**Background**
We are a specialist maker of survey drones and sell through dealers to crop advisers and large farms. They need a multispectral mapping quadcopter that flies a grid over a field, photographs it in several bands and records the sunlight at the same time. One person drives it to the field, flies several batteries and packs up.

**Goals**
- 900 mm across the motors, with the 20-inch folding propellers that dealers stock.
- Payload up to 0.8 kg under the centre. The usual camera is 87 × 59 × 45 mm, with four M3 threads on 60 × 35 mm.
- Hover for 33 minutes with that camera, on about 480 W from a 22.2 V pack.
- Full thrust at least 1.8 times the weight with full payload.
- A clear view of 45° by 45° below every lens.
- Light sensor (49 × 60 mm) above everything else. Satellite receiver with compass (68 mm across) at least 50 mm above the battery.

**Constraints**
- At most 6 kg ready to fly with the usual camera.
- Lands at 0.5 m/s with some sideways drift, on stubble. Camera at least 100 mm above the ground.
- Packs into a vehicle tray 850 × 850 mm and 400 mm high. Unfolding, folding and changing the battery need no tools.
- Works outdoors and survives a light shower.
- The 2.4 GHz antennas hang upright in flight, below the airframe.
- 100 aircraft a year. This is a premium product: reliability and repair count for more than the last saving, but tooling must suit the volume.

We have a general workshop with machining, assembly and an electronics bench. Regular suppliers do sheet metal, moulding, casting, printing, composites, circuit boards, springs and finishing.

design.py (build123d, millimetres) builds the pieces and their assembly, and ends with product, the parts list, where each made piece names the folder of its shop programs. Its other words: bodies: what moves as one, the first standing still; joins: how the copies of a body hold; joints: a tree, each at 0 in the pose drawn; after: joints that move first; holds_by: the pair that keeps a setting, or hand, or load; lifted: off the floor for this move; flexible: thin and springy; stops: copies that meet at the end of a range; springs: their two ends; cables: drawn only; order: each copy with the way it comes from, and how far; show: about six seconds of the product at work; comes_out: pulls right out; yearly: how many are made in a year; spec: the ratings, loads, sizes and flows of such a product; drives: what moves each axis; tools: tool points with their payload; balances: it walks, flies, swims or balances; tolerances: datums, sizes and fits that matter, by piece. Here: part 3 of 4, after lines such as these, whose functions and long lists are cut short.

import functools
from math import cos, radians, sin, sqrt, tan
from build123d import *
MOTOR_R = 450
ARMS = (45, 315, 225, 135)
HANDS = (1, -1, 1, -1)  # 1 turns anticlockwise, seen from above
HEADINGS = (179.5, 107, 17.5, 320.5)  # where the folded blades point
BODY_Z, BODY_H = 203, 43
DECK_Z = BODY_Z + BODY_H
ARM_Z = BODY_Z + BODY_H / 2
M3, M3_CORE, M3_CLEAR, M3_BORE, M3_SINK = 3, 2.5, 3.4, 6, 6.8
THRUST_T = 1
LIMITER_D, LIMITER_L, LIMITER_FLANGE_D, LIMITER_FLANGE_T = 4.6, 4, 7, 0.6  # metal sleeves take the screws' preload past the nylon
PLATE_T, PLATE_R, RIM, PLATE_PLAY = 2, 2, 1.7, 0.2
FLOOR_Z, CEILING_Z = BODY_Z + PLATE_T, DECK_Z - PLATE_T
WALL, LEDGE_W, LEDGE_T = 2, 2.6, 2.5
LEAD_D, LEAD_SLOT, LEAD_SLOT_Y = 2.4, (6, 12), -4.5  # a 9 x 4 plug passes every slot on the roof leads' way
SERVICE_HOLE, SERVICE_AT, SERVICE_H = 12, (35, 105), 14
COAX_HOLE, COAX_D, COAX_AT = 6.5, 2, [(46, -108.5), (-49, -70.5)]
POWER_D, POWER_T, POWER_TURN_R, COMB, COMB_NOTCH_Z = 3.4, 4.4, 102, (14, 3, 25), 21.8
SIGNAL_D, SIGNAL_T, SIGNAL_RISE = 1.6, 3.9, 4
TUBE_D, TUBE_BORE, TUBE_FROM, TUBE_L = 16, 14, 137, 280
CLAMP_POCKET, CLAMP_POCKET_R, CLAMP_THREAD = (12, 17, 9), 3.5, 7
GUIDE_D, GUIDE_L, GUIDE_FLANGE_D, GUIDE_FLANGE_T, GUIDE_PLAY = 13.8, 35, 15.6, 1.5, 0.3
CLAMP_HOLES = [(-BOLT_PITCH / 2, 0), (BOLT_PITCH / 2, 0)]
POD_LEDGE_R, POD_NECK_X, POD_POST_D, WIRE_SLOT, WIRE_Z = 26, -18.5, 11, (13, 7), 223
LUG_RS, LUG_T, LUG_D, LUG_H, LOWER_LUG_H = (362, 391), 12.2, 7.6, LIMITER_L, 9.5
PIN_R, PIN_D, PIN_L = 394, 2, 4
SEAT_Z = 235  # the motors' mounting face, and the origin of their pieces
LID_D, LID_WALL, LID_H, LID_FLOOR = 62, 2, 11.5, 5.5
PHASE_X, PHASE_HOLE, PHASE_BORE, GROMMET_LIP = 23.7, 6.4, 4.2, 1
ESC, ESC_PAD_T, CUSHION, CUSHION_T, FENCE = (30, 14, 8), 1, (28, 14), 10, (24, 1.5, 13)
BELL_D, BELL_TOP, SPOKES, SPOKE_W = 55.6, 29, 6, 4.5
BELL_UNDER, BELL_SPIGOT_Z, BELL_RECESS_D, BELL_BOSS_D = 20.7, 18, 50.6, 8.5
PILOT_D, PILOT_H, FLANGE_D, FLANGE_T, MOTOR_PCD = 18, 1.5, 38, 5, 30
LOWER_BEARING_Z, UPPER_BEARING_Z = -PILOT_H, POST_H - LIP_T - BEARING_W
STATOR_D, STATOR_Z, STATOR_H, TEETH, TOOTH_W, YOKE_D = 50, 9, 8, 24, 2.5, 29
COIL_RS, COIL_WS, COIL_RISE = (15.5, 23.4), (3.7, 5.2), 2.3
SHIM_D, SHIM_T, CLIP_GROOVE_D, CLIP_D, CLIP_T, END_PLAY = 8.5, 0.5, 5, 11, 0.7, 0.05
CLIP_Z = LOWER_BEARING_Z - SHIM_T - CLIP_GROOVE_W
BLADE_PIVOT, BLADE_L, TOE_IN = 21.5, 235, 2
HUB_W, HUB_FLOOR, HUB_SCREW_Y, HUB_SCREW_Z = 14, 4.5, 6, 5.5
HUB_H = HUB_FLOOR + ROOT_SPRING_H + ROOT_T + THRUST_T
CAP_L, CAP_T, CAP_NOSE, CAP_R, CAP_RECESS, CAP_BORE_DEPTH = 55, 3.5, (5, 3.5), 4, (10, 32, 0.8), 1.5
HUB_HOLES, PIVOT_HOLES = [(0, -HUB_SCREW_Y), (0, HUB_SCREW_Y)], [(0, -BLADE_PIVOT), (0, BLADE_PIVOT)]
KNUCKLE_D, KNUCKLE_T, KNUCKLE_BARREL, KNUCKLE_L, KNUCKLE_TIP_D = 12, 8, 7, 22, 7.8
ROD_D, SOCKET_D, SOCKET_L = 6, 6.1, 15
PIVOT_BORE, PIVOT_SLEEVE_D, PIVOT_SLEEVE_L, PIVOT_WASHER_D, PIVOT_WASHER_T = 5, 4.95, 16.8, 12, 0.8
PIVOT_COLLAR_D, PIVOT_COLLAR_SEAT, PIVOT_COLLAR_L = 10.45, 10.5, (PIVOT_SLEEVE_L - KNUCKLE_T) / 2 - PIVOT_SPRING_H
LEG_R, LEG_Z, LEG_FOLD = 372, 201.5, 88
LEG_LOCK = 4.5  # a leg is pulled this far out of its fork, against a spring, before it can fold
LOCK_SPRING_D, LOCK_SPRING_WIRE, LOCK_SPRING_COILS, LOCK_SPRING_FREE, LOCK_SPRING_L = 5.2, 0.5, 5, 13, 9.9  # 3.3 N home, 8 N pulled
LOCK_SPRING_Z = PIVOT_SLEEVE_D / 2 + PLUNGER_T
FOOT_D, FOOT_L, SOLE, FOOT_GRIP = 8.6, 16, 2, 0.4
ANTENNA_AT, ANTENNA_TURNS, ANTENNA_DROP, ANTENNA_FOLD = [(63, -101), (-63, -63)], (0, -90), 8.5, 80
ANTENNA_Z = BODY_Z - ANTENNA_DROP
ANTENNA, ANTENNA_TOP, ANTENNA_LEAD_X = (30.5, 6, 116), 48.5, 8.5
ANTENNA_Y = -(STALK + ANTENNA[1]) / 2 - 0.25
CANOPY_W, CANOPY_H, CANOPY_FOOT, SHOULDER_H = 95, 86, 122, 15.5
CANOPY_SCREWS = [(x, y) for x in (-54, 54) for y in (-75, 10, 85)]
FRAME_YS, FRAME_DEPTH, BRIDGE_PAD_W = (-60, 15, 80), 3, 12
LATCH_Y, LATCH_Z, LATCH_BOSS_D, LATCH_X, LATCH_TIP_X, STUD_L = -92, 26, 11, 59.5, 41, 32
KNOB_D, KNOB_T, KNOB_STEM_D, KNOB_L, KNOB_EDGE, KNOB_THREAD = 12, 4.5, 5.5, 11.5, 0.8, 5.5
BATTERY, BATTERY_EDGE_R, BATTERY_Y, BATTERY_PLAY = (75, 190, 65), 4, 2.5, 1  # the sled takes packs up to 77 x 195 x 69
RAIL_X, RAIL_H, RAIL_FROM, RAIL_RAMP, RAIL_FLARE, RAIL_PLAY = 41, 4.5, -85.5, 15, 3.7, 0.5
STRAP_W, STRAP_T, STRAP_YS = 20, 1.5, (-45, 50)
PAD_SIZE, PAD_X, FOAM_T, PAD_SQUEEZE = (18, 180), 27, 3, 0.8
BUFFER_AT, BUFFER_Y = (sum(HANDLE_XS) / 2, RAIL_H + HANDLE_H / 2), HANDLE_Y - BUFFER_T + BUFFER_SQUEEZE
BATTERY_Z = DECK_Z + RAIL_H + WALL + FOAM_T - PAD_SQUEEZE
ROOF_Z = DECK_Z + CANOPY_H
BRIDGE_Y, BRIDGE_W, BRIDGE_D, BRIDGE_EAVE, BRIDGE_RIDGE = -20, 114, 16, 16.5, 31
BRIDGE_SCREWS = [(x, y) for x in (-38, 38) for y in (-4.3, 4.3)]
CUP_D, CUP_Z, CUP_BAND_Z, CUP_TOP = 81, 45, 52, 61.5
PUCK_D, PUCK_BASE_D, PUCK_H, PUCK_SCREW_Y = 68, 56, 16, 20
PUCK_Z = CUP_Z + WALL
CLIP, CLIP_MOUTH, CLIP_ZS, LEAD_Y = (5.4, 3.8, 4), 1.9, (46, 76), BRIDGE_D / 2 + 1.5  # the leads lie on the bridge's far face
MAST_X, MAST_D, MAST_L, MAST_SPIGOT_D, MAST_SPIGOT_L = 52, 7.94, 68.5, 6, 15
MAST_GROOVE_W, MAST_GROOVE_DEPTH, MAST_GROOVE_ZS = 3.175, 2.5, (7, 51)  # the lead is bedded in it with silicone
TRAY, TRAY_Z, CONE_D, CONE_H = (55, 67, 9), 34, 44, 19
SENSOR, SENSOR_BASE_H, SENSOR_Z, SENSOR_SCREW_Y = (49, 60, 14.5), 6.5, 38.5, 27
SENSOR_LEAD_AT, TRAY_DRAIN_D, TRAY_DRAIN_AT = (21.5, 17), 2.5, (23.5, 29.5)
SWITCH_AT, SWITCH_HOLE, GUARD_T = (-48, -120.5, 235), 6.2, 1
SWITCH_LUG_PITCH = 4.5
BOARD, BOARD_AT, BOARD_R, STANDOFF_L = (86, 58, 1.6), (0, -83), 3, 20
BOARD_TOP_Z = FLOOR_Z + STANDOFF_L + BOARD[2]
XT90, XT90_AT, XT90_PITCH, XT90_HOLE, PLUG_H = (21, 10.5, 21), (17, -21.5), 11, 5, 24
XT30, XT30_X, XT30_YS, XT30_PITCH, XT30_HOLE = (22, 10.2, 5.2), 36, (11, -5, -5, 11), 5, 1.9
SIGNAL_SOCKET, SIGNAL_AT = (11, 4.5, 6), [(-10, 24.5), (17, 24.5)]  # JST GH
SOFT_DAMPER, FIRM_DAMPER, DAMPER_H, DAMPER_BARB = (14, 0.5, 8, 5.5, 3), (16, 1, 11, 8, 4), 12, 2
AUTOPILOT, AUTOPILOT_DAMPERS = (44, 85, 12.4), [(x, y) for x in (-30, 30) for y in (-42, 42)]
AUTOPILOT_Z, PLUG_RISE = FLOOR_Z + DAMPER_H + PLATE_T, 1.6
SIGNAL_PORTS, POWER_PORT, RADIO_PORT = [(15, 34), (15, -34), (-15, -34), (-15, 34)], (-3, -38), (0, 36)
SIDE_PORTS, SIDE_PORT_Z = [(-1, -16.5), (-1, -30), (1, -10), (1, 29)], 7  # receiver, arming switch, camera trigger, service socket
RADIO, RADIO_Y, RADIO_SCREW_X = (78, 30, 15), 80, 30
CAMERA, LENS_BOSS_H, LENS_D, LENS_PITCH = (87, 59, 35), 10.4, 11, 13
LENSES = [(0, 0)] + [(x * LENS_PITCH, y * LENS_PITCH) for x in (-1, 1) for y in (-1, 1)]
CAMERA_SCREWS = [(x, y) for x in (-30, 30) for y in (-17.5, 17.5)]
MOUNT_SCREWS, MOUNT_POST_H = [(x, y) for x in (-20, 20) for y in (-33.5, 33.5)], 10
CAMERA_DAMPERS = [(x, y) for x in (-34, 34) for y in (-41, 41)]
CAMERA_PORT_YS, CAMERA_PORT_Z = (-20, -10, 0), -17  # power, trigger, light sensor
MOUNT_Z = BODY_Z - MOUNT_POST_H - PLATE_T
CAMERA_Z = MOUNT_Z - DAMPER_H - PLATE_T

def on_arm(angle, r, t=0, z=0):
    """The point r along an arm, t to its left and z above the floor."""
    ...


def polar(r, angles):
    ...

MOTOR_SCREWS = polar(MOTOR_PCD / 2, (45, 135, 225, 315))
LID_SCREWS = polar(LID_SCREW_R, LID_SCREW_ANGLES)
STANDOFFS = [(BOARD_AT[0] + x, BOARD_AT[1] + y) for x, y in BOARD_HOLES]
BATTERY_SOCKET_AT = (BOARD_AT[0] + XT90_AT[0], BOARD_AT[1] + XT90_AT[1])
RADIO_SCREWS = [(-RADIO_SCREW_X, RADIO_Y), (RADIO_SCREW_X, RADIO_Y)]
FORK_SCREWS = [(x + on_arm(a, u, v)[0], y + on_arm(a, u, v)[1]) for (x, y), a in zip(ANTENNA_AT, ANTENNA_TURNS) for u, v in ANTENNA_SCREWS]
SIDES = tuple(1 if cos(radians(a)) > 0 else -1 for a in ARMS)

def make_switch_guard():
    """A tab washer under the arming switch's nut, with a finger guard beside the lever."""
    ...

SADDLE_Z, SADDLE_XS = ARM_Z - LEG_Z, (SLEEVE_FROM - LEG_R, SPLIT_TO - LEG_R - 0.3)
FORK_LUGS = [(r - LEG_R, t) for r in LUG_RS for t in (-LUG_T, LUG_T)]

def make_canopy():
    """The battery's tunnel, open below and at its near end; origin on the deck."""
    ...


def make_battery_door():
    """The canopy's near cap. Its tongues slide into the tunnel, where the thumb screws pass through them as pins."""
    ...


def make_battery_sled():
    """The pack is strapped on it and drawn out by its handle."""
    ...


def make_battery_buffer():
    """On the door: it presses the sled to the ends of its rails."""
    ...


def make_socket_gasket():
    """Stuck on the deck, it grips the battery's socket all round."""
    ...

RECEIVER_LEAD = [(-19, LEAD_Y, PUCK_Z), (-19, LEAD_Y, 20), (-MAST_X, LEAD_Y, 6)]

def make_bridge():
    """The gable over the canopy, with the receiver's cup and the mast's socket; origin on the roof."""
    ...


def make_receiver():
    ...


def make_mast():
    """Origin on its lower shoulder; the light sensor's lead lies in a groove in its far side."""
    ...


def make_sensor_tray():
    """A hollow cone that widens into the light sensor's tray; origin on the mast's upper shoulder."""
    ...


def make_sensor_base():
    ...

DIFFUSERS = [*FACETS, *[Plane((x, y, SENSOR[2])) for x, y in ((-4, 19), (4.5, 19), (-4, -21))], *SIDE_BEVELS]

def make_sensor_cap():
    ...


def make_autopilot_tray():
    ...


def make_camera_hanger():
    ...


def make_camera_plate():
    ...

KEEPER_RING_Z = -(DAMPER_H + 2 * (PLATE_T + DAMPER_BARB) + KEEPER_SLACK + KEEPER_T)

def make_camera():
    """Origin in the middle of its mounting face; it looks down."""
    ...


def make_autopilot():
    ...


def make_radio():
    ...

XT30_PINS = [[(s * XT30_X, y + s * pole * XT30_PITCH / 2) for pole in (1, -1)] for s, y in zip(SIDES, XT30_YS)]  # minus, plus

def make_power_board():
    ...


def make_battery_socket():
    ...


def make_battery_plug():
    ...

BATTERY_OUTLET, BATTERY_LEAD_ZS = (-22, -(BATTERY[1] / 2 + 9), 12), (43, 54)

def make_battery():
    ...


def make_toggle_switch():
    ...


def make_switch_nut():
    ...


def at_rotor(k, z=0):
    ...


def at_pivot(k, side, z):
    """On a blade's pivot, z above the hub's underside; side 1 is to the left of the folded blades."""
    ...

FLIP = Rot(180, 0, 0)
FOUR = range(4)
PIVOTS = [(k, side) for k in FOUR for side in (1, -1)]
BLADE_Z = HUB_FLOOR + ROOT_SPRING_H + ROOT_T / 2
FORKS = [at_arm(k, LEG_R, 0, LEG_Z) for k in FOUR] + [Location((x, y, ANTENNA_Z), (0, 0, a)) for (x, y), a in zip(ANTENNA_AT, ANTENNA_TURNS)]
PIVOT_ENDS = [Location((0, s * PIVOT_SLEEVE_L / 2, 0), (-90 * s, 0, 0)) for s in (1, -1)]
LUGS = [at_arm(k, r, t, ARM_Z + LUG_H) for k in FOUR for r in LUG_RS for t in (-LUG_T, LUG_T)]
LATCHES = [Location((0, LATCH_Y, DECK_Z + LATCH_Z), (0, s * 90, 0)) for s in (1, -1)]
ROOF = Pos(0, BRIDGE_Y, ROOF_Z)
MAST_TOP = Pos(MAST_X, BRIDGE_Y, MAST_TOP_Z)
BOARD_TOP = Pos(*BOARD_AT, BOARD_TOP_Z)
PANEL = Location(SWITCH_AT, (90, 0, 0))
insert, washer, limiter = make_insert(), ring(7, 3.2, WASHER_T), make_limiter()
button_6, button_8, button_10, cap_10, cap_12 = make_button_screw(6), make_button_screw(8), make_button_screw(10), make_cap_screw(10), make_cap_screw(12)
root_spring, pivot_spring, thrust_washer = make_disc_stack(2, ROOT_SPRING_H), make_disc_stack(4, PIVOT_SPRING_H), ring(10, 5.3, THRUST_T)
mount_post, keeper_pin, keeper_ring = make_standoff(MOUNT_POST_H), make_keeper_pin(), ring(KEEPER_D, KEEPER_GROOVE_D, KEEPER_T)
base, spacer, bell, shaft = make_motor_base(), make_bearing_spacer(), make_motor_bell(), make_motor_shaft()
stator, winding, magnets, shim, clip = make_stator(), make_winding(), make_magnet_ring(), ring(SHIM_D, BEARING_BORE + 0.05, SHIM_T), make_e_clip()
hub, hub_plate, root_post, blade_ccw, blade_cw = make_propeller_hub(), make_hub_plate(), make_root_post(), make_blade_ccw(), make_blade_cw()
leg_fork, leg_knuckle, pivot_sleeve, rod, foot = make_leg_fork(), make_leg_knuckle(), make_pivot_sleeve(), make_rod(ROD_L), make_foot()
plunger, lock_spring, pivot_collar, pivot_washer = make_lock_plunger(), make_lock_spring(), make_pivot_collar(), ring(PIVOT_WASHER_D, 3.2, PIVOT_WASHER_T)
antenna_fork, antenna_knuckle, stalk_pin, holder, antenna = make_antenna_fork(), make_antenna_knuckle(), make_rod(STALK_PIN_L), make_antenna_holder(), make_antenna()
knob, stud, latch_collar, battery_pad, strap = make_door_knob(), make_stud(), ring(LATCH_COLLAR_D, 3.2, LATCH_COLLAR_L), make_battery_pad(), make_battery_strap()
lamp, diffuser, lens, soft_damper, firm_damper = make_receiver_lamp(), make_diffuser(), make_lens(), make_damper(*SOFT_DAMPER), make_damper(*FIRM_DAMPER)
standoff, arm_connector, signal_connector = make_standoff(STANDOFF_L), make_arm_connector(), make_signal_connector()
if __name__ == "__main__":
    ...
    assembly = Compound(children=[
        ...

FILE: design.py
        *[at_rotor(k) * bell for k in FOUR],  # Motor bell
        *[at_rotor(k) * magnets for k in FOUR],  # Magnet ring
        *[at_rotor(k) * shaft for k in FOUR],  # Motor shaft
        *[at_rotor(k, LOWER_BEARING_Z - SHIM_T) * shim for k in FOUR],  # Shaft shim
        *[at_rotor(k, CLIP_Z) * clip for k in FOUR],  # Shaft clip
        *[at_rotor(k, BELL_TOP) * hub for k in FOUR],  # Propeller hub
        *[at_rotor(k, BELL_TOP + HUB_H) * hub_plate for k in FOUR],  # Hub plate
        *[at_rotor(k, BELL_TOP + HUB_SCREW_Z) * Pos(Y=side * HUB_SCREW_Y) * cap_12 for k, side in PIVOTS],  # Hub screw, thread lock
        *[at_pivot(k, side, 0) * root_post for k, side in PIVOTS],  # Root post
        *[at_pivot(k, side, HUB_FLOOR) * root_spring for k, side in PIVOTS],  # Root spring
        *[at_pivot(k, side, HUB_H - THRUST_T) * thrust_washer for k, side in PIVOTS],  # Root thrust washer
        *[at_pivot(k, side, HUB_H + CAP_T - CAP_BORE_DEPTH) * button_8 for k, side in PIVOTS],  # Root screw, thread lock
        *[at_pivot(k, side, BLADE_Z) * blade_ccw for k, side in PIVOTS if HANDS[k] > 0],  # Propeller blade CCW
        *[at_pivot(k, side, BLADE_Z) * blade_cw for k, side in PIVOTS if HANDS[k] < 0],  # Propeller blade CW
        *[place * leg_fork for place in FORKS[:4]],  # Leg fork
        *[place * limiter for place in LUGS],  # Lug limiter
        *[place * Pos(Z=LIMITER_FLANGE_T) * cap_10 for place in LUGS],  # Lug screw, thread lock
        *[place * leg_knuckle for place in FORKS[:4]],  # Leg knuckle
        *[place * Pos(Z=PIVOT_SLEEVE_D / 2) * plunger for place in FORKS[:4]],  # Lock plunger
        *[place * Pos(Z=LOCK_SPRING_Z) * lock_spring for place in FORKS[:4]],  # Lock spring
        *[place * antenna_knuckle for place in FORKS[4:]],  # Antenna knuckle
        *[place * Pos(Z=SOCKET_L - KNUCKLE_L) * stalk_pin for place in FORKS[4:]],  # Stalk pin
        *[place * Location((0, -PIVOT_SLEEVE_L / 2, 0), (-90, 0, 0)) * pivot_sleeve for place in FORKS],  # Pivot sleeve
        *[place * Location((0, KNUCKLE_T / 2, 0), (-90, 0, 0)) * pivot_spring for place in FORKS[4:]],  # Pivot spring
        *[place * PIVOT_ENDS[0] * Pos(Z=-PIVOT_COLLAR_L) * pivot_collar for place in FORKS[4:]],  # Pivot collar
        *[place * end * pivot_washer for place in FORKS for end in PIVOT_ENDS],  # Pivot washer

        *[place * end * Pos(Z=PIVOT_WASHER_T) * button_6 for place in FORKS for end in PIVOT_ENDS],  # Pivot screw, thread lock
        *[place * Pos(Z=SOCKET_L - KNUCKLE_L) * rod for place in FORKS[:4]],  # Leg rod
        *[FORKS[k] * Pos(Z=SOLE - LEG_Z) * foot for k in (1, 2)],  # Red foot
        *[FORKS[k] * Pos(Z=SOLE - LEG_Z) * foot for k in (0, 3)],  # Black foot
        *[place * antenna_fork for place in FORKS[4:]],  # Antenna fork
        *[Pos(x, y, BODY_Z) * insert for x, y in FORK_SCREWS],  # Fork insert
        *[Pos(x, y, FLOOR_Z) * button_6 for x, y in FORK_SCREWS],  # Fork screw, thread lock
        *[Pos(x, y, ANTENNA_Z) * holder for x, y in ANTENNA_AT],  # Antenna holder
        *[Pos(x, y + ANTENNA_Y, ANTENNA_Z - ANTENNA_TOP) * antenna for x, y in ANTENNA_AT],  # Antenna
        Pos(Z=DECK_Z) * make_canopy(),  # Canopy-1
        *[Pos(x, y, DECK_Z) * FLIP * insert for x, y in CANOPY_SCREWS],  # Canopy insert
        *[Pos(x, y, CEILING_Z) * FLIP * button_6 for x, y in CANOPY_SCREWS],  # Canopy screw, thread lock
        Pos(Z=DECK_Z) * make_battery_door(),  # Battery door-1
        Location((BUFFER_AT[0], BUFFER_Y, DECK_Z + BUFFER_AT[1]), (-90, 0, 0)) * make_battery_buffer(),  # Battery buffer-1
        Pos(*BATTERY_SOCKET_AT, DECK_Z) * make_socket_gasket(),  # Socket gasket-1
        *[place * Pos(Z=LATCH_X) * insert for place in LATCHES],  # Door insert
        *[place * Pos(Z=LATCH_TIP_X + STUD_L) * stud for place in LATCHES],  # Door screw, nylon patch
        *[place * Pos(Z=LATCH_TIP_X + STUD_L - KNOB_THREAD) * knob for place in LATCHES],  # Door knob
        *[place * Pos(Z=LATCH_X) * latch_collar for place in LATCHES],  # Door collar
        Pos(Z=DECK_Z + RAIL_H) * make_battery_sled(),  # Battery sled-1
        *[Pos(x, BATTERY_Y, DECK_Z + RAIL_H + WALL) * battery_pad for x in (-PAD_X, PAD_X)],  # Battery pad
        *[Pos(0, y, DECK_Z + RAIL_H) * strap for y in STRAP_YS],  # Battery strap
        Pos(0, BATTERY_Y, BATTERY_Z) * make_battery(),  # Battery-1
        Pos(*BATTERY_SOCKET_AT, BOARD_TOP_Z + XT90[2]) * make_battery_plug(),  # Battery plug-1
        ROOF * make_bridge(),  # Bridge-1
        *[ROOF * Pos(x, y) * FLIP * insert for x, y in BRIDGE_SCREWS],  # Bridge insert
        *[ROOF * Pos(x, y, -WALL - FRAME_DEPTH) * FLIP * button_10 for x, y in BRIDGE_SCREWS],  # Bridge screw, thread lock
        ROOF * Pos(Z=PUCK_Z) * make_receiver(),  # GNSS receiver-1
        *[ROOF * Pos(x, 0, PUCK_Z + PUCK_H - 1) * lamp for x in (-27, 27)],  # Receiver window
        *[ROOF * Pos(0, y, CUP_Z) * FLIP * button_6 for y in (-PUCK_SCREW_Y, PUCK_SCREW_Y)],  # Receiver screw, nylon patch
        ROOF * Pos(MAST_X, 0, BRIDGE_EAVE) * make_mast(),  # Mast-1
        MAST_TOP * make_sensor_tray(),  # Sensor tray-1
        MAST_TOP * Pos(Z=SENSOR_Z) * make_sensor_base(),  # Light sensor-1
        MAST_TOP * Pos(Z=SENSOR_Z) * make_sensor_cap(),  # Light sensor cap-1
        *[MAST_TOP * Pos(Z=SENSOR_Z) * seat.location * diffuser for seat in DIFFUSERS],  # Light sensor window
        *[MAST_TOP * Pos(0, y, TRAY_Z) * FLIP * button_8 for y in (-SENSOR_SCREW_Y, SENSOR_SCREW_Y)],  # Sensor screw, thread lock
        PANEL * make_switch_guard(),  # Switch guard-1
        PANEL * Pos(Z=GUARD_T) * make_toggle_switch(),  # Arming switch-1
        PANEL * Pos(Z=GUARD_T) * make_switch_nut(),  # Switch nut-1
        BOARD_TOP * Pos(Z=-BOARD[2]) * make_power_board(),  # Power board-1
        BOARD_TOP * Pos(*XT90_AT) * make_battery_socket(),  # Battery socket-1
        *[BOARD_TOP * Location((s * XT30_X, y, 0), (0, 0, 90 - 90 * s)) * arm_connector for s, y in zip(SIDES, XT30_YS)],  # Arm connector
        *[BOARD_TOP * Pos(x, y) * signal_connector for x, y in SIGNAL_AT],  # Signal connector
        *[Pos(x, y, FLOOR_Z) * standoff for x, y in STANDOFFS],  # Standoff
        *[Pos(x, y, BODY_Z) * FLIP * button_8 for x, y in STANDOFFS],  # Standoff screw, thread lock
        *[Pos(x, y, BOARD_TOP_Z) * button_8 for x, y in STANDOFFS],  # Board screw, thread lock
        *[Pos(x, y, FLOOR_Z) * soft_damper for x, y in AUTOPILOT_DAMPERS],  # Autopilot damper
        Pos(Z=FLOOR_Z + DAMPER_H) * make_autopilot_tray(),  # Autopilot tray-1
        Pos(Z=AUTOPILOT_Z) * make_autopilot(),  # Autopilot-1
        Pos(0, RADIO_Y, FLOOR_Z) * make_radio(),  # Radio-1
        *[Pos(x, y, BODY_Z) * FLIP * button_6 for x, y in RADIO_SCREWS],  # Radio screw, thread lock
        Pos(Z=MOUNT_Z) * make_camera_hanger(),  # Camera hanger-1
        *[Pos(x, y, BODY_Z - MOUNT_POST_H) * mount_post for x, y in MOUNT_SCREWS],  # Mount post
        *[Pos(x, y, FLOOR_Z) * button_6 for x, y in MOUNT_SCREWS],  # Post screw, thread lock
        *[Pos(x, y, MOUNT_Z) * FLIP * button_6 for x, y in MOUNT_SCREWS],  # Hanger screw, thread lock
        *[Pos(x, y, MOUNT_Z + PLATE_T + DAMPER_BARB) * keeper_pin for x, y in CAMERA_DAMPERS[::3]],  # Keeper pin
        *[Pos(x, y, MOUNT_Z + PLATE_T + DAMPER_BARB + KEEPER_RING_Z) * keeper_ring for x, y in CAMERA_DAMPERS[::3]],  # Keeper ring
        *[Pos(x, y, CAMERA_Z + PLATE_T) * firm_damper for x, y in CAMERA_DAMPERS],  # Camera damper
        Pos(Z=CAMERA_Z) * make_camera_plate(),  # Camera plate-1
        Pos(Z=CAMERA_Z) * make_camera(),  # Camera-1
        *[Pos(x, y, CAMERA_Z - CAMERA[2] - LENS_BOSS_H + 2) * lens for x, y in LENSES],  # Camera lens
        *[Pos(x, y, CAMERA_Z + PLATE_T) * button_6 for x, y in CAMERA_SCREWS],  # Camera screw, thread lock
    ])


# ---------------------------------------------------------------- Wiring

def lead(d, colour, *corners, ends_on="frame"):
    """A cable through the corners of a run, each rounded to a little over three diameters."""
    points = [Vector(p) for p in corners]
    ways = [(b - a).normalized() for a, b in zip(points, points[1:])]
    route = [(points[0], ways[0])]
    for corner, before, after in zip(points[1:], ways, ways[1:]):
        reach = 3.3 * d * tan(radians(before.get_angle(after) / 2))
        route += [(corner - before * reach, before), (corner + after * reach, after)]
    route.append((points[-1], ways[-1]))
    route = [step for step, later in zip(route, route[1:]) if (later[0] - step[0]).length > 1] + route[-1:]
    bodies = ["frame"] * (len(route) - 1) + [ends_on]
    return {"d": d, "finish": f"{colour} rubber", "through": [[body, [round(v, 2) for v in p], [round(v, 3) for v in way]] for body, (p, way) in zip(bodies, route)]}


PORT_Z, LOFT_Z, SIDE_Z = AUTOPILOT_Z + AUTOPILOT[2] + PLUG_RISE, CEILING_Z - 2.5, AUTOPILOT_Z + SIDE_PORT_Z
SIDE_X, ESC_R, ESC_Z = AUTOPILOT[0] / 2 + PLUG_RISE, MOTOR_R - ESC[0] / 2, SEAT_Z - LID_FLOOR - ESC_PAD_T - 6.5


def arm_leads(k):
    """Power and signal through the wire guide, soldered to the speed controller once threaded, and three phases in the pod."""
    angle, side, leads = ARMS[k], SIDES[k], []
    past_guide, before_pod = TUBE_FROM + GUIDE_L + 10, PIN_R - 10
    for (_, y), t, colour in zip(XT30_PINS[k], (POWER_T, -POWER_T), ("black", "red")):
        plug = (side * (XT30_X + XT30[0] - 2), BOARD_AT[1] + y, BOARD_TOP_Z + XT30[2] / 2)
        if sin(radians(angle)) > 0:
            turn = on_arm(angle, POWER_TURN_R, t, ARM_Z)
            run = [(turn[0], *plug[1:]), turn]
        else:
            run = [on_arm(angle, 124, t, ARM_Z)]
        leads.append(lead(POWER_D, colour, plug, *run, on_arm(angle, past_guide, t, ARM_Z), on_arm(angle, before_pod, t, WIRE_Z), on_arm(angle, ESC_R, t, WIRE_Z)))
    x, y = SIGNAL_PORTS[k]
    run = [(95, SIGNAL_T, LOFT_Z - 2), (126, SIGNAL_T, ARM_Z + SIGNAL_RISE), (past_guide, SIGNAL_T, ARM_Z + SIGNAL_RISE), (before_pod, 0, ARM_Z), (ESC_R, 0, ARM_Z)]
    leads.append(lead(SIGNAL_D, "white", (x, y, PORT_Z), (x, y, LOFT_Z - 2), *[on_arm(angle, *point) for point in run]))
    for (r, t), colour in zip(polar(1.1, (60, 180, 300)), ("red", "yellow", "black")):
        run = [(ESC[0] / 2, 2 * t, ESC_Z - r), (PHASE_X + r, t, ESC_Z - r), (PHASE_X + r, t, SEAT_Z + 2.5), (COIL_RS[1] - 1.5, 2 * t, SEAT_Z + STATOR_Z - COIL_RISE + 0.5)]
        leads.append(lead(1.8, colour, *[on_arm(angle, MOTOR_R + u, v, z) for u, v, z in run]))
    return leads


def battery_leads():
    x, y = BATTERY_SOCKET_AT
    return [lead(5, colour, (BATTERY_OUTLET[0], BATTERY_Y + BATTERY_OUTLET[1], BATTERY_Z + z), (x + s * XT90_PITCH / 2, y, BATTERY_Z + z), (x + s * XT90_PITCH / 2, y, BOARD_TOP_Z + XT90[2] + PLUG_H))
            for z, s, colour in zip(BATTERY_LEAD_ZS, (-1, 1), ("red", "black"))]


def antenna_leads():
    leads = []
    for (x, y), (hole_x, hole_y), side, name in zip(ANTENNA_AT, COAX_AT, (1, -1), ("right antenna", "left antenna")):
        z, top, lane = FLOOR_Z + 8, (x + ANTENNA_LEAD_X, y + ANTENNA_Y, ANTENNA_Z - ANTENNA_TOP), side * 61
        inside = [(side * (RADIO[0] / 2 + 3), RADIO_Y, z), (lane, RADIO_Y, z), (lane, -35, z), (hole_x, hole_y + 22, z), (hole_x, hole_y, z)]
        slack = [(hole_x, hole_y, 184)] if side > 0 else [(hole_x, hole_y, 195), (hole_x, hole_y + 24, 176)]
        leads.append(lead(COAX_D, "black", *inside, *slack, (top[0], top[1], top[2] + 11), top, ends_on=name))
    return leads


def roof_leads():
    """Receiver's and light sensor's leads."""
    lane, loop_y = BRIDGE_Y + LEAD_Y, 62
    down = lambda x: [(x, lane, DECK_Z + CLIP_ZS[0] - 8), (x, LEAD_SLOT_Y, DECK_Z + SHOULDER_H + 5)]
    receiver = [*[(x, BRIDGE_Y + y, ROOF_Z + z) for x, y, z in RECEIVER_LEAD], *down(-MAST_X), (-MAST_X, LEAD_SLOT_Y, SIDE_Z), (-MAST_X, loop_y, SIDE_Z), (-34, loop_y, SIDE_Z),
                (-34, SIDE_PORTS[0][1], SIDE_Z), (-SIDE_X, SIDE_PORTS[0][1], SIDE_Z)]
    (eye_x, eye_y), groove_y, foot = SENSOR_LEAD_AT, MAST_D / 2 - MAST_GROOVE_DEPTH + LEAD_D / 2 + 0.1, ROOF_Z + BRIDGE_EAVE
    mast = [(eye_x, eye_y, MAST_L + SENSOR_Z), (eye_x, eye_y, MAST_L + 8), (eye_x + 3, 9, 56), (11, 8, 51), (0, 7, 48), (0, groove_y, 37), (0, groove_y, 17), (0, LEAD_Y, 5)]
    sensor = [*[(MAST_X + x, BRIDGE_Y + y, foot + z) for x, y, z in mast], *down(MAST_X), (MAST_X, LEAD_SLOT_Y, 233), (MAST_X, loop_y, 233), (MAST_X, loop_y, 215),
              (MAST_X, CAMERA_PORT_YS[2], 215), (MAST_X, CAMERA_PORT_YS[2], CAMERA_Z + CAMERA_PORT_Z), (CAMERA[0] / 2 + 1, CAMERA_PORT_YS[2], CAMERA_Z + CAMERA_PORT_Z)]
    return [lead(LEAD_D, "black", *receiver), lead(LEAD_D - 0.2, "#8c2a1e", *sensor)]


def avionics_leads():
    (power_x, power_y), (camera_x, camera_y) = [(BOARD_AT[0] + x, BOARD_AT[1] + y) for x, y in SIGNAL_AT]
    socket_z, port_x, port_z = BOARD_TOP_Z + SIGNAL_SOCKET[2], CAMERA[0] / 2 + 1, CAMERA_Z + CAMERA_PORT_Z
    down = lambda y: [(MAST_X + 1, y, port_z), (port_x, y, port_z)]
    (supply_y, trigger_y, _), service_y = CAMERA_PORT_YS, SIDE_PORTS[3][1]
    lug_y, lug_z = SWITCH_AT[1] - GUARD_T + 18.1, SWITCH_AT[2]
    arming = [("yellow", SWITCH_AT[0], SIDE_PORTS[1][1] + 1), ("black", SWITCH_AT[0] + SWITCH_LUG_PITCH, SIDE_PORTS[1][1] - 1)]  # input to the middle lug, ground to an outer one
    return [
        lead(2.4, "red", (power_x, power_y, socket_z), (power_x, power_y, LOFT_Z), (*POWER_PORT, LOFT_Z), (*POWER_PORT, PORT_Z)),
        lead(2.4, "red", (camera_x, camera_y, socket_z), (camera_x, camera_y, LOFT_Z + 0.5), (35, -42, LOFT_Z + 0.5), (MAST_X + 1, supply_y, SIDE_Z + 4), *down(supply_y)),
        lead(2, "grey", (SIDE_X, trigger_y, SIDE_Z), (MAST_X + 1, trigger_y, SIDE_Z), *down(trigger_y)),
        lead(2.4, "grey", (*RADIO_PORT, PORT_Z), (*RADIO_PORT, LOFT_Z), (0, RADIO_Y, LOFT_Z), (0, RADIO_Y, FLOOR_Z + RADIO[2] + PLUG_RISE)),
        *[lead(1.2, colour, (-SIDE_X, y, SIDE_Z), (x, y, SIDE_Z), (x, -55, lug_z), (x, lug_y, lug_z)) for colour, x, y in arming],
        lead(2.4, "black", (*SERVICE_AT, BODY_Z + SERVICE_H), (*SERVICE_AT, SIDE_Z), (SERVICE_AT[0], service_y, SIDE_Z), (SIDE_X, service_y, SIDE_Z)),
    ]


# ---------------------------------------------------------------- Bodies, joints and order

def named(piece, *numbers):
    return [f"{piece}-{n}" for n in numbers]


def nth(piece, k, each=1):
    """The copies of a piece that belong to arm, rotor or pivot k, counted from 0."""
    return named(piece, *range(k * each + 1, (k + 1) * each + 1))


def blade_of(k, side):
    return f"Propeller blade {'CCW' if HANDS[k] > 0 else 'CW'}-{k // 2 * 2 + (1 if side > 0 else 2)}"


def blade_joint(k, side):
    return f"blade {k + 1}{'a' if side > 0 else 'b'}"


def put(copies, way, travel=30):
    return {"put": [copies] if isinstance(copies, str) else copies, "from": [round(v, 5) for v in way], "travel": travel}


def group(name, first, *steps):
    return {"group": name, "steps": [{"put": [first] if isinstance(first, str) else first}, *steps]}


ABOVE, BELOW, NEAR = (0, 0, 1), (0, 0, -1), (0, -1, 0)
FEET = ("Black foot-1", "Red foot-1", "Red foot-2", "Black foot-2")
FOLDS = [f"leg {k + 1}" for k in FOUR] + ["right antenna", "left antenna"]
FORK_COPIES = named("Leg fork", 1, 2, 3, 4) + named("Antenna fork", 1, 2)
KNUCKLE_COPIES = named("Leg knuckle", 1, 2, 3, 4) + named("Antenna knuckle", 1, 2)
SWINGS = [f"leg {k + 1} pivot" for k in FOUR]
LOCKS = [f"leg {k + 1} lock" for k in FOUR]
FORK_TURNS = ARMS + ANTENNA_TURNS
DOOR_SCREWS = ("right door screw", "left door screw")
OPEN, UNSCREWED = 90 + TOE_IN, 360 * (LATCH_X - LATCH_TIP_X) / 0.5


def pivot_steps(k, *spring_side):
    """A folding limb's sleeve goes through its fork, and is closed on both sides."""
    left, right = on_arm(FORK_TURNS[k] + 90, 1), on_arm(FORK_TURNS[k] - 90, 1)
    washers, screws = nth("Pivot washer", k, 2), nth("Pivot screw, thread lock", k, 2)
    return [put(nth("Pivot sleeve", k), right, 20), put(washers[1], right, 5), put(screws[1], right, 12), *[put(copy, left, 10) for copy in (*spring_side, washers[0])], put(screws[0], left, 12)]


def arm_steps(k):
    """An arm is built aside, slid along its lower clamp to the key, and clamped at once."""
    n, out = k + 1, on_arm(ARMS[k], 1)
    bearings = list(zip(nth("Bearing outer ring", k, 2), nth("Bearing inner ring", k, 2)))
    return [
        group(f"bell {n}", nth("Motor bell", k), put(nth("Magnet ring", k), BELOW, 20), put(nth("Motor shaft", k), ABOVE, 40)),
        # The shaft enters the upper bearing while the bore is still open, so that a tube anvil backs the inner ring.
        # A flat sleeve then presses the lower bearing on both its rings, with the base held by its flange and the shaft's head on the anvil: no ball carries a pressing force.
        group(f"motor {n}", nth("Motor base", k), put(list(bearings[0]), BELOW), put(nth("Stator", k) + nth("Stator winding", k), ABOVE), put(f"@bell {n}", ABOVE, 40),
              put(nth("Bearing spacer", k), BELOW), put(list(bearings[1]), BELOW, 15), put(nth("Shaft shim", k), BELOW, 10), put(nth("Shaft clip", k), on_arm(HEADINGS[k], -1), 40)),
        group(f"drive {n}", nth("Pod lid", k), put(nth("Grommet", k), ABOVE, 20), put(f"@motor {n}", ABOVE), put(nth("Motor screw, thread lock", k, 4), BELOW, 15), put(nth("Thermal pad", k), BELOW, 10), put(nth("Speed controller", k), BELOW, 15)),
        group(f"knuckle {n}", KNUCKLE_COPIES[k], put(nth("Lock spring", k), BELOW, 40), put(nth("Lock plunger", k), BELOW)),
        group(f"fork {n}", nth("Leg fork", k), put(f"@knuckle {n}", BELOW), *pivot_steps(k), put(nth("Leg rod", k), BELOW, 20), put(FEET[k], BELOW, 20)),
        group(f"pod {n}", nth("Pod", k), put(nth("Lid limiter", k, 4), BELOW, 20), put(nth("Lug limiter", k, 4), ABOVE, 12), put(nth("Controller cushion", k), ABOVE, 25)),
        # The pod's glue cures in a jig that takes the tube by its notch and holds the motor's seat square to it.
        group(f"arm {n}", nth("Arm tube", k), put(nth("Wire guide", k), on_arm(ARMS[k], -1), 40), put(f"@pod {n}", out, 70), put(nth("Pod pin", k), ABOVE, 10), put(f"@fork {n}", BELOW),
              put(nth("Lug screw, thread lock", k, 4), ABOVE, 20), put(f"@drive {n}", ABOVE, 25), put(nth("Lid screw, thread lock", k, 4), BELOW)),
        group(f"clamp {n}", nth("Lower clamp", k), put(nth("Clamp key", k) + nth("Clamp dowel", k), BELOW, 20)),
        put(f"@clamp {n}", ABOVE, 50), put(f"@arm {n}", out, 60), put(nth("Upper clamp", k), ABOVE), put(nth("Bolt washer", k, 2), BELOW, 5), put(nth("Arm bolt, thread lock", k, 2), BELOW, 55),
    ]


def propeller_copies(k):
    """What turns with a propeller's hub, as it is bought."""
    return [copy for piece, each in (("Propeller hub", 1), ("Hub plate", 1), ("Root post", 2), ("Root spring", 2), ("Root thrust washer", 2), ("Root screw, thread lock", 2)) for copy in nth(piece, k, each)]


def propeller_steps(k):
    return [put([*propeller_copies(k), blade_of(k, 1), blade_of(k, -1)], ABOVE, 20), put(nth("Hub screw, thread lock", k, 2), ABOVE)]


def antenna_steps(k):
    """The lead's plug goes through the plate before its split grommet is fitted."""
    return [group(f"holder {k + 1}", nth("Antenna holder", k), put(nth("Antenna", k), ABOVE, 160)),
            group(FOLDS[4 + k], KNUCKLE_COPIES[4 + k], put(nth("Stalk pin", k), BELOW, 20), put(f"@holder {k + 1}", BELOW, 45)),
            group(f"antenna mount {k + 1}", nth("Antenna fork", k), put(nth("Fork insert", k, 2), ABOVE, 10), put(f"@{FOLDS[4 + k]}", BELOW, 40), *pivot_steps(4 + k, nth("Pivot spring", k), nth("Pivot collar", k))),
            put(f"@antenna mount {k + 1}", BELOW, 20), put(nth("Fork screw, thread lock", k, 2), ABOVE, 50), put(nth("Antenna grommet", k), ABOVE, 10)]


ORDER = [
    {"put": ["Bottom plate-1"]},
    put(["Camera grommet-1", *nth("Cable comb", 0, 2)], ABOVE, 10), put("Service socket-1", BELOW, 20),
    *antenna_steps(0), *antenna_steps(1),
    group("hull", "Hull-1", put(nth("Hull insert", 0, 4), BELOW, 10), put("Deck seal-1", ABOVE, 5), put("Arming switch-1", (0, 1, 0), 25), put("Switch guard-1", NEAR, 20), put("Switch nut-1", NEAR, 20)),
    put("@hull", ABOVE, 50), put(nth("Hull screw, thread lock", 0, 4), BELOW, 10),
    put(nth("Standoff", 0, 4), ABOVE, 50), put(nth("Standoff screw, thread lock", 0, 4), BELOW, 12),
    put("Radio-1", ABOVE, 50), put(nth("Radio screw, thread lock", 0, 2), BELOW, 10),
    put(nth("Mount post", 0, 4), BELOW, 15), put(nth("Post screw, thread lock", 0, 4), ABOVE, 50), put(nth("Autopilot damper", 0, 4), ABOVE, 50),
    put("Autopilot tray-1", ABOVE, 40), put("Autopilot-1", ABOVE, 40),
    group("board", "Power board-1", put(["Battery socket-1", *nth("Arm connector", 0, 4), *nth("Signal connector", 0, 2)], ABOVE, 15)),
    {"put": ["@board"], "path": [[0, 0, 3.5], [5, 0, 0], [0, 0, 30]]}, put(nth("Board screw, thread lock", 0, 4), ABOVE),
    *[step for k in FOUR for step in arm_steps(k)],
    group("mast", "Mast-1", put("Sensor tray-1", ABOVE, 20), put(["Light sensor-1", "Light sensor cap-1", *nth("Light sensor window", 0, len(DIFFUSERS))], ABOVE, 15), put(nth("Sensor screw, thread lock", 0, 2), BELOW, 15)),
    group("bridge", "Bridge-1", put(nth("Bridge insert", 0, 4), BELOW, 10), put(["GNSS receiver-1", *nth("Receiver window", 0, 2)], ABOVE, 20), put(nth("Receiver screw, nylon patch", 0, 2), BELOW, 10), put("@mast", ABOVE, 20)),
    group("canopy", "Canopy-1", put(nth("Canopy insert", 0, 6), BELOW, 10), put("Door insert-1", (1, 0, 0), 10), put("Door insert-2", (-1, 0, 0), 10), put("@bridge", ABOVE, 10), put(nth("Bridge screw, thread lock", 0, 4), BELOW, 95)),
    group("deck", "Top plate-1", put("@canopy", ABOVE, 15), put(nth("Canopy screw, thread lock", 0, 6), BELOW, 10), put(nth("Deck grommet", 0, 2), BELOW, 10)),
    put("@deck", ABOVE, 15), put("Socket gasket-1", ABOVE, 10),
    put(nth("Arm washer", 0, 8), ABOVE, 10), put(nth("Lock nut", 0, 8), ABOVE, 10), put(nth("Dome nut", 0, 8), ABOVE, 10),
    group("camera", ["Camera-1", *nth("Camera lens", 0, 5)], put("Camera plate-1", ABOVE, 10), put(nth("Camera screw, thread lock", 0, 4), ABOVE, 10), put(nth("Camera damper", 0, 4), ABOVE, 15), put("Camera hanger-1", ABOVE, 15),
          put(nth("Keeper pin", 0, 2), ABOVE, 35), put(nth("Keeper ring", 0, 2), BELOW, 10)),
    put("@camera", BELOW), put(nth("Hanger screw, thread lock", 0, 4), BELOW, 65),
    group("pack", "Battery sled-1", put(nth("Battery pad", 0, 2), ABOVE, 10), put("Battery-1", ABOVE, 20), {"put": nth("Battery strap", 0, 2), "in_place": "wound"}),
    put("@pack", NEAR, 230), put("Battery plug-1", ABOVE, 12),
    group("door", "Battery door-1", put("Battery buffer-1", (0, 1, 0), 35)), put("@door", NEAR, 40),
    *[step for k, s in enumerate((1, -1)) for step in (
        group(DOOR_SCREWS[k], nth("Door screw, nylon patch", k), put(nth("Door knob", k), (s, 0, 0), 10), put(nth("Door collar", k), (-s, 0, 0), 30)), put(f"@{DOOR_SCREWS[k]}", (s, 0, 0), 25))],
    *[step for k in FOUR for step in propeller_steps(k)],
]


def made(folder, material, finish):
    return {"folder": folder, "material": material, "finish": finish}


def unit(name, material, finish, grams, holes=(), depth=0):
    """A bought piece; holes are the mouths of its M3 threads, which run depth along Z."""
    threads = [{"male": False, "d": M3, "pitch": 0.5, "from": [x, y, 0], "to": [x, y, depth]} for x, y in holes]
    return {"bought": name, "material": material, "finish": finish, "grams": grams, **({"threads": threads} if threads else {})}


def tapped(holes, low, high):
    return {"threads": [{"male": False, "d": M3, "pitch": 0.5, "from": [x, y, low], "to": [x, y, high]} for x, y in holes]}


def standard(name, finish="blackened steel"):
    return {"bought": name, "finish": finish}


MAROON, NYLON, BLACK_ALU, CARBON, STEEL = "#55121f paint", "#26272a plastic", "#17181b anodised aluminium", "#2c2f31 plastic", "stainless steel"
ALU, HARD_ALU, SPRING_STEEL = "aluminium 6061-T6", "aluminium 7075-T6", "stainless spring steel 301"
STATOR_KIT = "brushless outrunner motor stator 5008, 24 slots, insulated NO20 laminations, wound for 280 rpm/V, 22.2 V, 12 A rated and 25 A peak, sensorless"
CAMERA_UNIT, SENSOR_UNIT = "five-band multispectral camera 5 V 4 W", "downwelling light sensor 5 V 0.5 W"
RECEIVER_UNIT = "GNSS receiver with compass 5 V 1 W"
PROPELLER_UNIT = "folding propeller 20.2 x 6.9 inch with its hub, carbon-filled nylon, sold balanced in CW and CCW pairs"
LIMITER = "knurled heat-set compression limiter for M3, 4.6 x 4, flanged"

product = {
    "name": "Multispectral mapping quadcopter drone",
    "yearly": 100,
    "pieces": {
        "Bottom plate": made("bottom_plate", "phenolic laminate", CARBON),
        "Top plate": made("top_plate", "phenolic laminate", CARBON),
        "Hull": made("hull", "PA12", MAROON),
        "Lower clamp": made("lower_clamp", ALU, BLACK_ALU),
        "Upper clamp": made("upper_clamp", ALU, BLACK_ALU) | tapped(CLAMP_HOLES, 0, CLAMP_THREAD),
        "Cable comb": made("cable_comb", "PA12", NYLON),
        "Wire guide": made("wire_guide", "PA12", NYLON),
        "Pod": made("pod", "PA12", NYLON),
        "Controller cushion": made("controller_cushion", "foam", "black rubber"),
        "Pod lid": made("pod_lid", ALU, BLACK_ALU) | tapped(LID_SCREWS, -LID_FLOOR, 0),
        "Motor base": made("motor_base", ALU, BLACK_ALU) | tapped(MOTOR_SCREWS, 0, FLANGE_T),
        "Bearing spacer": made("bearing_spacer", ALU, "aluminium"),
        "Motor bell": made("motor_bell", HARD_ALU, BLACK_ALU) | tapped(HUB_HOLES, BELL_UNDER, BELL_TOP),
        "Motor shaft": made("motor_shaft", "stainless steel 420", STEEL),
        "Leg fork": made("leg_fork", ALU, BLACK_ALU) | tapped(FORK_LUGS, SADDLE_Z - LOWER_LUG_H, SADDLE_Z),
        "Lock plunger": made("lock_plunger", "stainless steel 303", STEEL),
        "Lock spring": made("lock_spring", "stainless steel 304", STEEL),
        "Leg knuckle": made("leg_knuckle", HARD_ALU, BLACK_ALU),
        "Antenna knuckle": made("antenna_knuckle", HARD_ALU, BLACK_ALU),
        "Pivot sleeve": made("pivot_sleeve", "stainless steel 303", STEEL) | tapped([(0, 0)], 0, PIVOT_SLEEVE_L),
        "Pivot collar": made("pivot_collar", "stainless steel 303", STEEL),
        "Antenna fork": made("antenna_fork", "PA12", NYLON),
        "Antenna holder": made("antenna_holder", "PA12", NYLON),
        "Canopy": made("canopy", "PA12", MAROON),
        "Battery door": made("battery_door", "PA12", MAROON),
        "Battery buffer": made("battery_buffer", "foam", "black rubber"),
        "Door knob": made("door_knob", ALU, BLACK_ALU) | tapped([(0, 0)], 0, KNOB_THREAD + 0.5),
        "Battery sled": made("battery_sled", "PA12", NYLON),
        "Socket gasket": made("socket_gasket", "foam", "black rubber"),
        "Battery pad": made("battery_pad", "foam", "black rubber"),
        "Bridge": made("bridge", "PA12", "#141517 plastic"),
        "Mast": made("mast", HARD_ALU, BLACK_ALU),
        "Sensor tray": made("sensor_tray", "PA12", "#141517 plastic"),
        "Switch guard": made("switch_guard", "PA12", "#6c7073 plastic"),
        "Power board": made("power_board", "FR4", "green plastic"),
        "Autopilot tray": made("autopilot_tray", "PA12", NYLON),
        "Camera hanger": made("camera_hanger", "PA12", NYLON),
        "Camera plate": made("camera_plate", "PA12", NYLON),
        "Propeller hub": unit(PROPELLER_UNIT, "aluminium", BLACK_ALU, 14),
        "Hub plate": unit(PROPELLER_UNIT, "aluminium", "#2e3033 anodised aluminium", 5.6),
        "Root post": unit(PROPELLER_UNIT, STEEL, STEEL, 1.5),
        "Root spring": unit(PROPELLER_UNIT, SPRING_STEEL, STEEL, 0.23) | {"flexible": True},
        "Root thrust washer": unit(PROPELLER_UNIT, "PA6", "black plastic", 0.06),
        "Root screw, thread lock": unit(PROPELLER_UNIT, STEEL, STEEL, 0.6),
        "Propeller blade CCW": unit(PROPELLER_UNIT, "carbon-filled nylon", "#34373a plastic", 19),
        "Propeller blade CW": unit(PROPELLER_UNIT, "carbon-filled nylon", "#34373a plastic", 19),
        "Arm tube": unit("carbon fibre tube 16 x 14, cut to 280, notched, slotted and cross-drilled", "carbon fibre", "#1e2022 plastic", 21),
        "Leg rod": unit("carbon fibre rod 6, cut to length", "carbon fibre", "#2c2e31 plastic", 8.4),
        "Stalk pin": unit("carbon fibre rod 6, cut to 55", "carbon fibre", "#2c2e31 plastic", 2.4),
        "Red foot": unit("rubber end cap 6 x 16, red", "rubber", "#b8262c rubber", 0.6),
        "Black foot": unit("rubber end cap 6 x 16, black", "rubber", "black rubber", 0.6),
        "Stator": unit(STATOR_KIT, "electrical steel", "#2a2d2a paint", 61),
        "Stator winding": unit(STATOR_KIT, "copper", "copper", 29),

        "Magnet ring": unit("outrunner rotor ring 55.6 with 28 sintered N42SH magnets bonded in", "steel", "#101114 paint", 32),
        "Speed controller": unit("brushless speed controller 6S 22.2 V 40 A with a settable current limit, sensorless, coated", "FR4", "#1d3f7a plastic", 14),
        "Thermal pad": unit("adhesive thermal pad 30 x 14 x 1", "silicone", "grey rubber", 1.1),
        "Grommet": unit("rubber grommet, bore 4.2, for a 6.4 hole", "rubber", "black rubber", 0.2),
        "Antenna grommet": unit("split rubber grommet, bore 2, for a 6.5 hole", "rubber", "black rubber", 0.15),
        "Camera grommet": unit("oval rubber grommet for an 8 x 32 slot", "rubber", "black rubber", 0.5),
        "Deck grommet": unit("split oval rubber grommet, bore 2.4, for a 6 x 12 slot", "rubber", "black rubber", 0.35),
        "Deck seal": unit("self-adhesive closed-cell EPDM foam tape 2 x 1", "foam", "black rubber", 0.3),
        "Service socket": unit("sealed snap-in USB-C socket with cap and lead 5 V, for a 12 hole", "PA6", "black plastic", 4),
        "Battery strap": unit("hook-and-loop battery strap 20 x 350", "nylon webbing", "black plastic", 4) | {"flexible": True},
        "Lid limiter": unit(LIMITER, "aluminium", BLACK_ALU, 0.13),
        "Lug limiter": unit(LIMITER, "aluminium", BLACK_ALU, 0.13),
        "Pivot washer": unit("wide washer 3.2 x 12 x 0.8", "steel", "blackened steel", 0.66),
        "Door collar": unit("round spacer 3.2 x 4.5 x 8", STEEL, STEEL, 0.5),
        "Pivot spring": unit("four disc springs DIN 2093 C10 in series, 10 x 5.2 x 0.25, free height 2.2, 55 N as fitted", SPRING_STEEL, STEEL, 0.45) | {"flexible": True},
        "Keeper pin": unit("anti-drop pin 3 x 28 for ball dampers", "PA6", "black plastic", 0.3),
        "Keeper ring": unit("snap ring of an anti-drop pin", "PA6", "black plastic", 0.1),
        "Mount post": unit("hexagon standoff M3 x 10, female both ends", "aluminium", "aluminium", 0.5, [(0, 0)], MOUNT_POST_H),
        "Shaft shim": unit("shim washer 6 x 8.5 x 0.5", "brass", "brass", 0.1),
        "Antenna": unit("blade antenna 2.4 GHz with coaxial lead", "ABS", "#3a3c3f plastic", 22),
        "Battery": unit("lithium polymer battery 6S 22.2 V 16 Ah with protection and thermistor", "lithium polymer", "#24406b plastic", 1800),
        "Battery plug": unit("XT90-S anti-spark plug 90 A", "PA6", "#e8b81c plastic", 12),
        "Battery socket": unit("XT90 board socket 90 A", "PA6", "#e8b81c plastic", 9),
        "Arm connector": unit("XT30PW socket with plug 30 A", "PA6", "#e8b81c plastic", 3),
        "Signal connector": unit("JST GH 6-pin socket with plug", "PA6", "white plastic", 0.5),
        "Autopilot": unit("flight controller with gyroscopes, accelerometers and barometer 5 V 2.5 W", "ABS", "#1c1d20 plastic", 60),
        "Radio": unit("control and telemetry radio 2.4 GHz 5 V 4 W", "aluminium", "#303236 paint", 68, [(-RADIO_SCREW_X, 0), (RADIO_SCREW_X, 0)], 6),
        "GNSS receiver": unit(RECEIVER_UNIT, "ABS", "#26282b plastic", 49, [(0, -PUCK_SCREW_Y), (0, PUCK_SCREW_Y)], 6),
        "Receiver window": unit(RECEIVER_UNIT, "PC", "white plastic", 0.03),
        "Light sensor": unit(SENSOR_UNIT, "aluminium", "#77797c paint", 30, [(0, -SENSOR_SCREW_Y), (0, SENSOR_SCREW_Y)], 5),
        "Light sensor cap": unit(SENSOR_UNIT, "ABS", "#232528 plastic", 19),
        "Light sensor window": unit(SENSOR_UNIT, "PTFE", "white plastic", 0.01),
        "Camera": unit(CAMERA_UNIT, "aluminium", "#c0281e paint", 180, CAMERA_SCREWS, -6),
        "Camera lens": unit(CAMERA_UNIT, "glass", "#101820 plastic", 0.5),
        "Autopilot damper": unit("hollow silicone ball damper 14 x 12 for 5.5 mm holes, 0.55 N/mm, for 15 to 25 g", "silicone", "#d9dadc rubber", 0.55),
        "Camera damper": unit("hollow silicone ball damper 16 x 12 for 8 mm holes, 1.8 N/mm, for 50 to 200 g", "silicone", "#3f7fd0 rubber", 1.2),
        "Standoff": unit("hexagon standoff M3 x 20, female both ends", "aluminium", "aluminium", 1, [(0, 0)], STANDOFF_L),
        "Arming switch": unit("miniature toggle switch 28 V 3 A, M6 x 0.75 bushing", "brass", "chrome", 4) | {"threads": [{"male": True, "d": 6, "pitch": 0.75, "from": [0, 0, 5], "to": [0, 0, -3]}]},
        "Switch nut": unit("panel nut M6 x 0.75", "brass", "chrome", 0.5) | {"threads": [{"male": False, "d": 6, "pitch": 0.75, "from": [0, 0, 0], "to": [0, 0, 2]}]},
        "Bearing outer ring": standard("BEARING 696", STEEL),
        "Bearing inner ring": standard("BEARING 696", STEEL),
        "Shaft clip": standard("DIN6799 5"),
        "Pod pin": standard("ISO2338 2x4", STEEL),
        "Clamp key": standard("ISO2338 2.5x16", STEEL),
        "Clamp dowel": standard("ISO2338 2.5x6", STEEL),
        "Door screw, nylon patch": standard("ROD M3x32", STEEL),
        "Arm bolt, thread lock": standard("ISO4762 M3x50", STEEL),
        "Arm washer": standard("ISO7089 M3", STEEL),
        "Bolt washer": standard("ISO7089 M3", STEEL),
        "Lock nut": standard("ISO10511 M3", STEEL),
        "Dome nut": standard("DIN1587 M3", "chrome"),
        "Motor screw, thread lock": standard("ISO10642 M3x10", STEEL),
        "Bridge screw, thread lock": standard("ISO7380 M3x10"),
        "Hub screw, thread lock": standard("ISO4762 M3x12"),
        **{name: standard("ISO4762 M3x10") for name in ("Lid screw, thread lock", "Lug screw, thread lock")},
        **{name: standard("ISO7380 M3x8", STEEL) for name in ("Sensor screw, thread lock", "Standoff screw, thread lock", "Board screw, thread lock")},
        **{name: standard("ISO7380 M3x6") for name in ("Pivot screw, thread lock", "Hull screw, thread lock", "Fork screw, thread lock", "Canopy screw, thread lock", "Receiver screw, nylon patch", "Radio screw, thread lock", "Post screw, thread lock", "Hanger screw, thread lock", "Camera screw, thread lock")},
        **{f"{name} insert": standard("INSERT M3x5", "brass") for name in ("Hull", "Fork", "Canopy", "Door", "Bridge")},
    },
    "bodies": {
        "frame": ["Bottom plate-1"],
        **{f"rotor {k + 1}": [copy for piece, each in (("Motor bell", 1), ("Magnet ring", 1), ("Motor shaft", 1), ("Bearing inner ring", 2), ("Shaft shim", 1), ("Shaft clip", 1), ("Hub screw, thread lock", 2))
                              for copy in nth(piece, k, each)] + propeller_copies(k) for k in FOUR},
        **{blade_joint(k, side): [blade_of(k, side)] for k, side in PIVOTS},
        **{SWINGS[k]: [*nth("Pivot sleeve", k), *nth("Pivot washer", k, 2), *nth("Pivot screw, thread lock", k, 2), *nth("Lock plunger", k)] for k in FOUR},
        **{FOLDS[k]: [KNUCKLE_COPIES[k], *nth("Leg rod", k), FEET[k]] for k in FOUR},
        **{FOLDS[4 + k]: [KNUCKLE_COPIES[4 + k], *nth("Stalk pin", k), *nth("Antenna holder", k), *nth("Antenna", k)] for k in (0, 1)},
        **{DOOR_SCREWS[k]: [*nth("Door screw, nylon patch", k), *nth("Door knob", k), *nth("Door collar", k)] for k in (0, 1)},
        "door": ["Battery door-1", "Battery buffer-1"],
    },
    "joins": [
        *[[*nth(a, k), *nth(b, k), how] for k in FOUR for a, b, how in (
            ("Stator", "Motor base", "glue"), ("Magnet ring", "Motor bell", "glue"), ("Motor shaft", "Motor bell", "press"), ("Shaft clip", "Motor shaft", "snap"), ("Pod pin", "Pod", "press"), ("Grommet", "Pod lid", "snap"),
            ("Thermal pad", "Pod lid", "glue"), ("Speed controller", "Thermal pad", "glue"), ("Leg rod", "Leg knuckle", "glue"), ("Pod", "Arm tube", "glue"), ("Wire guide", "Arm tube", "glue"),
            ("Controller cushion", "Pod", "glue"), ("Clamp key", "Lower clamp", "press"), ("Clamp dowel", "Lower clamp", "press"))],
        *[[race, *nth(seat, k), "press"] for k in FOUR for piece, seat in (("Bearing outer ring", "Motor base"), ("Bearing inner ring", "Motor shaft")) for race in nth(piece, k, 2)],
        *[[FEET[k], *nth("Leg rod", k), "press"] for k in FOUR],
        *[[copy, *nth("Pod", k), "press"] for k in FOUR for piece in ("Lid limiter", "Lug limiter") for copy in nth(piece, k, 4)],
        *[[copy, *nth("Antenna fork", k), "press"] for k in (0, 1) for copy in nth("Fork insert", k, 2)],
        *[[copy, host, "press"] for piece, count, host in (("Hull insert", 4, "Hull-1"), ("Canopy insert", 6, "Canopy-1"), ("Door insert", 2, "Canopy-1"), ("Bridge insert", 4, "Bridge-1"))
          for copy in nth(piece, 0, count)],
        *[[*nth(a, k), *nth(b, k), how] for k in (0, 1) for a, b, how in (
            ("Stalk pin", "Antenna knuckle", "glue"), ("Antenna holder", "Stalk pin", "glue"), ("Antenna", "Antenna holder", "glue"), ("Door knob", "Door screw, nylon patch", "glue"),
            ("Door collar", "Door screw, nylon patch", "glue"), ("Keeper ring", "Keeper pin", "snap"))],
        *[[copy, "Bottom plate-1", "snap"] for copy in (*nth("Antenna grommet", 0, 2), "Camera grommet-1", "Service socket-1")],
        *[[copy, "Top plate-1", "snap"] for copy in nth("Deck grommet", 0, 2)],
        *[[copy, "Bottom plate-1", "glue"] for copy in nth("Cable comb", 0, 2)],
        *[[copy, "Battery sled-1", "glue"] for copy in nth("Battery pad", 0, 2)],
        *[[copy, host, "tie"] for copy in nth("Battery strap", 0, 2) for host in ("Battery sled-1", "Battery-1")],
        *[[copy, host, "snap"] for piece, hosts in (("Autopilot damper", ("Bottom plate-1", "Autopilot tray-1")), ("Camera damper", ("Camera hanger-1", "Camera plate-1")))
          for copy in nth(piece, 0, 4) for host in hosts],
        *[[copy, "Power board-1", "solder"] for copy in ("Battery socket-1", *nth("Arm connector", 0, 4), *nth("Signal connector", 0, 2))],
        ["Battery buffer-1", "Battery door-1", "glue"], ["Mast-1", "Bridge-1", "glue"], ["Sensor tray-1", "Mast-1", "glue"], ["Autopilot-1", "Autopilot tray-1", "glue"],
        ["Battery plug-1", "Battery socket-1", "press"], ["Switch guard-1", "Hull-1", "glue"], ["Deck seal-1", "Hull-1", "glue"], ["Socket gasket-1", "Top plate-1", "glue"],
    ],
    # A leg is pulled out against its spring and then turns with its pivot sleeve; let go, it locks itself, down or folded
    "joints": [
        *[{"name": f"rotor {k + 1}", "type": "hinge", "on": "frame", "moves": f"rotor {k + 1}", "at": on_arm(ARMS[k], MOTOR_R, 0, SEAT_Z + STATOR_Z), "axis": [0, 0, 1]} for k in FOUR],
        *[{"name": blade_joint(k, side), "type": "hinge", "on": f"rotor {k + 1}", "moves": blade_joint(k, side), "at": list(at_pivot(k, side, BLADE_Z).position), "axis": [0, 0, side], "range": [0, 2 * OPEN],
           "holds_by": [f"Root spring-{n + 1}", blade_of(k, side)]} for n, (k, side) in enumerate(PIVOTS)],
        *[{"name": FOLDS[k], "type": "hinge", "on": "frame", "moves": SWINGS[k], "at": list(FORKS[k].position), "axis": on_arm(ARMS[k] + 90, 1), "range": [0, LEG_FOLD],
           "after": {LOCKS[k]: LEG_LOCK}, "holds_by": [KNUCKLE_COPIES[k], FORK_COPIES[k]], "lifted": True} for k in FOUR],
        *[{"name": LOCKS[k], "type": "slide", "on": SWINGS[k], "moves": FOLDS[k], "at": list(FORKS[k].position), "axis": BELOW, "range": [0, LEG_LOCK],
           "holds_by": [f"Lock spring-{k + 1}", KNUCKLE_COPIES[k]], "lifted": True} for k in FOUR],
        *[{"name": FOLDS[k], "type": "hinge", "on": "frame", "moves": FOLDS[k], "at": list(FORKS[k].position), "axis": on_arm(FORK_TURNS[k] + 90, 1), "range": [0, ANTENNA_FOLD],
           "holds_by": [f"Pivot spring-{k - 3}", KNUCKLE_COPIES[k]]} for k in (4, 5)],
        *[{"name": name, "type": "screw", "on": "frame", "moves": name, "at": [s * LATCH_X, LATCH_Y, DECK_Z + LATCH_Z], "axis": [s, 0, 0], "pitch": 0.5, "range": [0, UNSCREWED], "comes_out": True}
          for name, s in zip(DOOR_SCREWS, (1, -1))],
        {"name": "door", "type": "slide", "on": "frame", "moves": "door", "at": [0, LATCH_Y, DECK_Z + LATCH_Z], "axis": NEAR, "range": [0, 40], "comes_out": True, "after": {name: UNSCREWED for name in DOOR_SCREWS}},
    ],
    "stops": [
        *[{"joint": blade_joint(k, side), "at": at, "between": [blade_of(k, side), f"Propeller hub-{k + 1}"]} for k, side in PIVOTS for at in (0, 2 * OPEN)],
        *[{"joint": LOCKS[k], "at": at, "between": [KNUCKLE_COPIES[k], f"Pivot sleeve-{k + 1}"]} for k in FOUR for at in (0, LEG_LOCK)],
        *[{"joint": FOLDS[k], "at": at, "between": [KNUCKLE_COPIES[k], FORK_COPIES[k]]} for k in FOUR for at in (0, LEG_FOLD)],
        *[{"joint": FOLDS[k], "at": at, "between": [KNUCKLE_COPIES[k], FORK_COPIES[k]]} for k in (4, 5) for at in (0, ANTENNA_FOLD)],
        *[{"joint": name, "at": 0, "between": [f"Door collar-{k + 1}", f"Door insert-{k + 1}"]} for k, name in enumerate(DOOR_SCREWS)],
        {"joint": "door", "at": 0, "between": ["Battery door-1", "Canopy-1"]},
    ],
    "springs": [{"copy": f"Lock spring-{k + 1}", "from": [SWINGS[k], on_arm(ARMS[k], LEG_R, 0, LEG_Z + LOCK_SPRING_Z)],
                 "to": [FOLDS[k], on_arm(ARMS[k], LEG_R, 0, LEG_Z + LOCK_SPRING_Z + LOCK_SPRING_L)]} for k in FOUR],
    # Direct drive. A rotor lifts 12 N with 0.27 N m at 3,300 rpm in hover, and 28 N with 0.65 N m at 5,100 rpm; the rest of the peak speeds it up
    "drives": [{"joint": f"rotor {k + 1}", "by": [f"Stator-{k + 1}", f"Magnet ring-{k + 1}"], "rated": 0.4, "peak": 0.8, "speed": 5100 * 6, "brake": False} for k in FOUR],
    "tools": [{"on": "Camera-1", "at": [0, 0, CAMERA_Z - CAMERA[2] - LENS_BOSS_H], "payload_kg": 0.8}],
    "balances": True,
